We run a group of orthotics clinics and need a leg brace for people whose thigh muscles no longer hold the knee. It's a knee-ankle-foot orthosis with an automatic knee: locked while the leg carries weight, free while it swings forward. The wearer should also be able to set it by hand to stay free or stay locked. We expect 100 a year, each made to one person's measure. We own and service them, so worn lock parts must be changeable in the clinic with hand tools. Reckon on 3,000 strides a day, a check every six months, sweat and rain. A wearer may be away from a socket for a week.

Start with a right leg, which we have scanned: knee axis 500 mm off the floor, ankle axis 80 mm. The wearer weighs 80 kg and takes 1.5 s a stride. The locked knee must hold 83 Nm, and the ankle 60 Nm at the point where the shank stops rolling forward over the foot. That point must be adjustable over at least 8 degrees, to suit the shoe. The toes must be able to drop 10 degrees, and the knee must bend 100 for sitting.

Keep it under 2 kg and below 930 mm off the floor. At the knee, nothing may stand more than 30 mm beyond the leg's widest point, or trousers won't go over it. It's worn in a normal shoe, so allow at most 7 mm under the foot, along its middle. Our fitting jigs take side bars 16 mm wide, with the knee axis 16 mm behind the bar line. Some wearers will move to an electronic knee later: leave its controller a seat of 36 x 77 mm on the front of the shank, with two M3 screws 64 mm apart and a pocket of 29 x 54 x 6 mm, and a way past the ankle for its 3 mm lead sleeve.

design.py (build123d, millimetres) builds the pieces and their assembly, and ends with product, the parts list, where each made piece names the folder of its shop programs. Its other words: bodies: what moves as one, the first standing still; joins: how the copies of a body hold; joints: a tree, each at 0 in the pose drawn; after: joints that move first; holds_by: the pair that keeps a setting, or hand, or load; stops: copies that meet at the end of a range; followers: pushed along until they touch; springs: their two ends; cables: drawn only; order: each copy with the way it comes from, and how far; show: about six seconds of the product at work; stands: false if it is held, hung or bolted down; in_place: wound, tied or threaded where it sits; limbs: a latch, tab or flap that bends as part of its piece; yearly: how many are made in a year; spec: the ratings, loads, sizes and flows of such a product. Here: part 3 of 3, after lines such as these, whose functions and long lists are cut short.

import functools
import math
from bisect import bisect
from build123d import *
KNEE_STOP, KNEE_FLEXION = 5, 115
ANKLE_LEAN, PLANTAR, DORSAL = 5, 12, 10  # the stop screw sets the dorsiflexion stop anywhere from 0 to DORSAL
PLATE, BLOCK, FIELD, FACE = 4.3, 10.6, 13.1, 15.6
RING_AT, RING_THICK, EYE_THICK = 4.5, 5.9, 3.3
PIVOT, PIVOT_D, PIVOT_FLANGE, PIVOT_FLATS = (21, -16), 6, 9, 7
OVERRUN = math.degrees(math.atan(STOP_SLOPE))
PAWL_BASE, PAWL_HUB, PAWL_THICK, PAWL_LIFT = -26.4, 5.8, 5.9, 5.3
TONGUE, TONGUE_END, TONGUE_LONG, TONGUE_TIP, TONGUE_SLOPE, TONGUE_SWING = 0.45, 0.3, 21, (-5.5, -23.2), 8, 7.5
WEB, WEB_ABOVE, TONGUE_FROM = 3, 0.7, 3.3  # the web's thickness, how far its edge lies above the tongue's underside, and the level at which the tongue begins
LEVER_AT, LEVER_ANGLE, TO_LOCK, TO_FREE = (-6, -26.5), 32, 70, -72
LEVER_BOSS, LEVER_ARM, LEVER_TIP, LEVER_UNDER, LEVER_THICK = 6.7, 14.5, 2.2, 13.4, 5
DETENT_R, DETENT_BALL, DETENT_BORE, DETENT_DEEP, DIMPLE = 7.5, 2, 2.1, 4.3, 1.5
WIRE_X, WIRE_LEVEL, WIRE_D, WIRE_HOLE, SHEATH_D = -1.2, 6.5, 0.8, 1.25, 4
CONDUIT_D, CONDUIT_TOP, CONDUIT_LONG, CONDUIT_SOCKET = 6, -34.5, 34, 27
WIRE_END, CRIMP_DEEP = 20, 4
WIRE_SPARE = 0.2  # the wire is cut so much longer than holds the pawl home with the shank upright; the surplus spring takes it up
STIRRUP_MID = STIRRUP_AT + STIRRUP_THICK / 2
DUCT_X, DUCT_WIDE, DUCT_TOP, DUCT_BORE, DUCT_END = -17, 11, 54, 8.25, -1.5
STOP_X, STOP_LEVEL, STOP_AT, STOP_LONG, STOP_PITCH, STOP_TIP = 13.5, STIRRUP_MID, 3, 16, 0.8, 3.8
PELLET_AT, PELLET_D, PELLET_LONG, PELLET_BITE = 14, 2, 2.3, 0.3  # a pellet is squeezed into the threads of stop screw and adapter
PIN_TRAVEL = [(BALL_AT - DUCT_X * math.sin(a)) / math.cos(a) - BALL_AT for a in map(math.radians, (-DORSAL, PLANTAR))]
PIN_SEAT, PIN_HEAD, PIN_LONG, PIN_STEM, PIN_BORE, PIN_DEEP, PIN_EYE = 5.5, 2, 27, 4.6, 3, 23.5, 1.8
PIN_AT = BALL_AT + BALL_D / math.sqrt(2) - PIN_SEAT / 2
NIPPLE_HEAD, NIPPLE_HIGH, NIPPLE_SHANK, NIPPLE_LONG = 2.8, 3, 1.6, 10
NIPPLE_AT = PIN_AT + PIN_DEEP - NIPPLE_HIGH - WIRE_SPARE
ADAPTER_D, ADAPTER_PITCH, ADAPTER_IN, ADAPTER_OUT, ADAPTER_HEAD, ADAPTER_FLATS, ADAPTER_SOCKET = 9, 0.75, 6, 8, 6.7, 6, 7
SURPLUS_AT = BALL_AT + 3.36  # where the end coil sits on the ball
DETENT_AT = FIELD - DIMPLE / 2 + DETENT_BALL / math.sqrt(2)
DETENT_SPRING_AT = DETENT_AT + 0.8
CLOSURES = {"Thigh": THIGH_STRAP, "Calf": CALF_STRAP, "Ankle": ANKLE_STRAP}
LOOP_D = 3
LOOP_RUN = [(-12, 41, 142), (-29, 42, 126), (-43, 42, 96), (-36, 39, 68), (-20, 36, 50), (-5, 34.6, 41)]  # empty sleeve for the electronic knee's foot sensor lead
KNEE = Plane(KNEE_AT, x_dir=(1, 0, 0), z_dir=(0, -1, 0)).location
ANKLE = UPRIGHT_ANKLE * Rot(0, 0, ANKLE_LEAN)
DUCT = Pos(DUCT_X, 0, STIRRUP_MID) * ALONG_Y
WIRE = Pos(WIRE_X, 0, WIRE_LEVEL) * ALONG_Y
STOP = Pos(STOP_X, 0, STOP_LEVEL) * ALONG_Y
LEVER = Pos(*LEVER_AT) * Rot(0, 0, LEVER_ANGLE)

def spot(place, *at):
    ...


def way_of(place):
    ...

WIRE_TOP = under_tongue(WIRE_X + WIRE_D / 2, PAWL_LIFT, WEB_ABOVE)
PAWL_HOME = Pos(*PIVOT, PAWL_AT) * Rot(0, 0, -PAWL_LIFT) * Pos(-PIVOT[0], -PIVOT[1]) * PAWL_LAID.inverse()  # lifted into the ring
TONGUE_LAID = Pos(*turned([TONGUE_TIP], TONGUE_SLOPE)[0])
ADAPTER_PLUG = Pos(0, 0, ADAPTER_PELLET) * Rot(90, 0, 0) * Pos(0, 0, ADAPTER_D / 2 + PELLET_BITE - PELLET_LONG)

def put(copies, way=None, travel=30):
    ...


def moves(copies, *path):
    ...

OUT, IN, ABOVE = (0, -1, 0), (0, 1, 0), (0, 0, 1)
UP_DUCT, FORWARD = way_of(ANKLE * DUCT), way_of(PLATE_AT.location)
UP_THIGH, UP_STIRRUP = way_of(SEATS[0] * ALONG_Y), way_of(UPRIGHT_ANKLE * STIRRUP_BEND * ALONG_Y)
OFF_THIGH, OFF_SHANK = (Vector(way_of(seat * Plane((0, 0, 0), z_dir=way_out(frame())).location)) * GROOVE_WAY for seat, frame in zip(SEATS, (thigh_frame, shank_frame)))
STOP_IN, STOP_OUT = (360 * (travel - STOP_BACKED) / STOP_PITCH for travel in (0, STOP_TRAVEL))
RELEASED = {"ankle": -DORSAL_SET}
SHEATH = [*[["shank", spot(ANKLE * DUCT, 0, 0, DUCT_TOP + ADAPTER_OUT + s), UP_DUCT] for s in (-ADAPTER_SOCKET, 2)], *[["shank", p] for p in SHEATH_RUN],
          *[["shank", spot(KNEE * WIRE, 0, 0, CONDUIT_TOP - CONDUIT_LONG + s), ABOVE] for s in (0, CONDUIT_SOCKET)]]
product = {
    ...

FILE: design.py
    "joints": [
        # the wearer's leg swings the knee, and the lifted pawl locks it against flexion
        {"name": "knee", "type": "hinge", "on": "shank", "moves": "thigh", "at": spot(KNEE, 0, 0, RING_AT + 3), "axis": OUT, "range": [-OVERRUN, KNEE_FLEXION], "after": RELEASED, "holds_by": "hand"},
        # the ankle stands as worn, on a flat foot with the shank upright; off the floor, the sprung ball turns the stirrup onto the stop screw
        {"name": "ankle", "type": "hinge", "on": "shank", "moves": "foot", "at": spot(ANKLE, 0, 0, STIRRUP_MID), "axis": IN, "range": [-DORSAL, PLANTAR], "after": {"stop": STOP_OUT},
         "holds_by": ["Ankle ball-1", "Stirrup-1"]},
        {"name": "stop", "type": "screw", "on": "shank", "moves": "stop", "at": spot(ANKLE * STOP, 0, 0, PELLET_AT), "axis": UP_DUCT, "pitch": STOP_PITCH, "range": [STOP_IN, STOP_OUT],
         "holds_by": ["Securing pin-1", "Stop screw-1"]},
        {"name": "pawl", "type": "hinge", "on": "shank", "moves": "pawl", "at": spot(KNEE, *PIVOT, RING_AT + 3), "axis": IN, "range": [-PAWL_LIFT, 0]},
        {"name": "mode", "type": "hinge", "on": "shank", "moves": "lever", "at": spot(KNEE, *LEVER_AT, BLOCK + 1), "axis": OUT, "range": [TO_FREE, TO_LOCK], "after": RELEASED,
         "holds_by": ["Detent ball-1", "Knee cover-1"]},
        {"name": "detent", "type": "slide", "on": "lever", "moves": "detent", "at": spot(KNEE * LEVER, DETENT_R, 0, DETENT_AT), "axis": OUT, "range": [0, FIELD + DETENT_BALL / 2 - DETENT_AT]},
        {"name": "pin", "type": "slide", "on": "shank", "moves": "pin", "at": spot(ANKLE * DUCT, 0, 0, PIN_AT + 2), "axis": UP_DUCT, "range": PIN_TRAVEL},
        # the nipple slides along the duct and the wire's end along the conduit, 5 degrees apart; the axis lies between
        {"name": "wire", "type": "slide", "on": "shank", "moves": "wire", "at": spot(KNEE * WIRE, 0, 0, CONDUIT_TOP - 4), "axis": (Vector(ABOVE) + Vector(UP_DUCT) * 3).normalized(), "range": [PIN_TRAVEL[0] + WIRE_SPARE, 0]},
    ],
    "stops": [
        {"joint": "knee", "at": -OVERRUN, "between": ["Knee upper part-1", "Knee lower part-1"]},
        {"joint": "knee", "at": KNEE_FLEXION, "between": ["Knee upper part-1", "Knee cover-1"]},
        {"joint": "ankle", "at": -DORSAL, "between": ["Stirrup-1", "Stop screw-1"]},
        {"joint": "ankle", "at": PLANTAR, "between": ["Stirrup-1", "Ankle cover-1"]},
        {"joint": "mode", "at": TO_FREE, "between": ["Stop peg-1", "Knee cover-1"]},
        {"joint": "mode", "at": TO_LOCK, "between": ["Stop peg-1", "Knee cover-1"]},
    ],
    "limbs": [{"name": "tongue", "of": "Pawl-1", "box": [spot(TONGUE_LAID, -0.3, -0.3, TONGUE_FROM - 0.1), spot(TONGUE_LAID, TONGUE_LONG, TONGUE + 0.1, PAWL_THICK + 1)],
               "at": spot(KNEE * PAWL_HOME * TONGUE_LAID, TONGUE_LONG, TONGUE / 2, PAWL_THICK - 1), "axis": IN, "range": [0, TONGUE_SWING]}],
    "followers": [
        {"joint": "pin", "between": ["Ankle ball-1", "Stirrup-1"], "toward": -1},
        {"joint": "wire", "between": ["Wire nipple-1", "Spring pin-1"], "toward": 1},
        {"joint": "pawl", "between": ["Pawl-1", "Wire end-1", "Lock cam-1"], "toward": -1},
        {"joint": "tongue", "between": ["tongue", "Lock cam-1"], "toward": -1},
        {"joint": "detent", "between": ["Detent ball-1", "Knee cover-1"], "toward": -1},
    ],
    "springs": [
        {"copy": "Foot spring-1", "from": ["pin", spot(ANKLE * DUCT, 0, 0, PIN_AT + PIN_HEAD)], "to": ["shank", spot(ANKLE * DUCT, 0, 0, DUCT_TOP - ADAPTER_IN)]},
        {"copy": "Surplus spring-1", "from": ["pin", spot(ANKLE * DUCT, 0, 0, SURPLUS_AT)], "to": ["wire", spot(ANKLE * DUCT, 0, 0, NIPPLE_AT)]},
        {"copy": "Detent spring-1", "from": ["detent", spot(KNEE * LEVER, DETENT_R, 0, DETENT_SPRING_AT)], "to": ["lever", spot(KNEE * LEVER, DETENT_R, 0, LEVER_UNDER + DETENT_DEEP)]},
    ],
    # No supply, motor, sensor or board: the one control line is the push wire, from the nipple in the ankle's spring pin through its sheath to the pawl's web.
    # The wire is cut to length once the stop is set for the shoe, and anew if the stop is reset. The sheath is glued into adapter and conduit, and all three turn together:
    # a turn of the adapter screw trims the lock by 2.5 degrees of the ankle, and its pellet keeps the setting
    "cables": [
        {"d": SHEATH_D, "finish": "black rubber", "through": SHEATH},
        {"d": WIRE_D, "finish": "steel", "through": [["wire", spot(ANKLE * DUCT, 0, 0, NIPPLE_AT + NIPPLE_LONG - CRIMP_DEEP), UP_DUCT], *SHEATH,
                                                     ["wire", spot(KNEE * WIRE, 0, 0, WIRE_TOP - WIRE_END), ABOVE]]},
        {"d": LOOP_D, "finish": "black rubber", "through": [*[["shank", p] for p in LOOP_RUN[:3]], *[["foot", p] for p in LOOP_RUN[3:]]]},
    ],
    "order": [
        {"group": "cover", "steps": [
            put("Knee cover-1"), put("Lever bushing-1", IN), put("Knee washer-2", IN), put("Lever washer-1", OUT),
            {"group": "lever", "steps": [put("Mode lever-1"), put("Detent spring-1", IN), put("Detent ball-1", IN)]}, put("@lever", OUT),
            {"group": "switch", "steps": [put("Switching pawl-1"), put("Stop peg-1", OUT)]}, put("@switch", IN), put("Lock cam-1", IN), moves("Retaining washer-1", (0, 0, 4.5), (0, 20, 0))]},
        {"group": "ring", "steps": [put("Toothed ring-1"), put("Ring bushing-1", IN)]},
        {"group": "knee", "steps": [
            put("Knee lower part-1"), put("Knee axle nut-1, Pawl nut-1", IN), put("Stop damper-1", ABOVE), put("Knee washer-1", OUT), put("Pawl-1", OUT),
            put("@ring", OUT), put("Knee upper part-1", OUT), put("@cover", OUT), put("Knee axle screw-1", OUT), put("Pawl screw-1", OUT),
            put("Small cover-1", IN), put("Small cover screw-1", IN)]},
        {"group": "foot", "steps": [put("Stirrup-1"), put("Stirrup bushing-1", IN), put("Foot shell-1", -Vector(UP_STIRRUP), 110), put("Insole-1", ABOVE, 110)]},
        {"group": "ankle", "steps": [
            put("Ankle upper part-1"), put("Stop screw-1", UP_DUCT), put("Securing pin-1", OUT), put("Ankle axle nut-1", IN),
            put("Ankle washer-1", OUT), put("@foot", OUT, 120), put("Ankle washer-2", OUT),
            put("Ankle cover-1", OUT), put("Ankle screw-1, Ankle screw-2", OUT), put("Ankle ball-1", UP_DUCT, 70),
            {"group": "pin", "steps": [put("Spring pin-1"), put("Wire nipple-1", -Vector(UP_DUCT)), put("Surplus spring-1", -Vector(UP_DUCT))]},
            put("@pin", UP_DUCT, 70), put("Foot spring-1", UP_DUCT, 70),
            {"group": "adapter", "steps": [put("Adapter screw-1"), put("Securing pin-2", way_of(ANKLE * DUCT * ADAPTER_PLUG))]}, put("@adapter", UP_DUCT)]},
        {"group": "thigh", "steps": [put("Thigh shell-1"), moves("Thigh anchor-1", OFF_THIGH, (7, 0, 1), (3, 6, 0), Vector(UP_THIGH) * 340)]},
        *[{"group": f"{name} closure", "steps": [put(f"{name} strap-1"), put(f"Hook tape-{k + 1}", way_of(closure[0]), 40)]} for k, (name, closure) in enumerate(CLOSURES.items())],
        put("Shank shell-1"), moves("Anchor-1", OFF_SHANK, (-8, 4, 0), (-13, 8, 0), (-150, 0, 0)), put("Insert-1, Insert-2", FORWARD), put("Front plate-1", FORWARD), put("Plate screw-1, Plate screw-2", FORWARD),
        # the wire comes with the ankle's nipple, and is threaded up through sheath and conduit
        put("Conduit-1", ABOVE, 70), put("Wire end-1", ABOVE, 60),
        # each joint slides onto its anchors and is screwed there, so it comes off again
        put("@knee", ABOVE, 80), put("Anchor screw-3, Anchor screw-4", IN, 140), put("@ankle", -Vector(UP_DUCT), 110), put("Anchor screw-5, Anchor screw-6", IN, 140),
        moves("Outer shank liner-1", (-6, 14, 0), (0, 0, 50), (-160, 0, 0)), moves("Inner shank liner-1", (-6, -14, 0), (0, 0, 50), (-160, 0, 0)),
        put("@thigh", UP_THIGH, 80), put("Anchor screw-1, Anchor screw-2", IN, 160),
        moves("Outer thigh liner-1", (0, 8, 0), (-70, 0, 380)), moves("Inner thigh liner-1", (0, -8, 0), (-70, 0, 380)),
        *[{"put": [f"@{name} closure"], "in_place": "threaded"} for name in CLOSURES],
    ],
    "show": [
        {"move": RELEASED, "seconds": 0.5}, {"move": {"knee": 65}, "seconds": 0.8}, {"move": {"knee": 0}, "seconds": 0.7},
        {"move": {"ankle": PLANTAR}, "seconds": 0.6}, {"move": {"ankle": 0}, "seconds": 0.6}, {"move": RELEASED, "seconds": 0.5},
        {"move": {"mode": TO_FREE}, "seconds": 0.4}, {"move": {"knee": 100}, "seconds": 0.8}, {"move": {"knee": 0}, "seconds": 0.8},
        {"move": {"mode": TO_LOCK}, "seconds": 0.6}, {"move": {"mode": 0}, "seconds": 0.4}, {"move": {"ankle": 0}, "seconds": 0.4},
    ],
    "stands": False,  # it is worn
    "spec": {"size": [345, None, 843], "grams": 1500,
             "loads": [{"joint": "knee", "newton_metres": 83}, {"joint": "ankle", "newton_metres": 60}]},
}
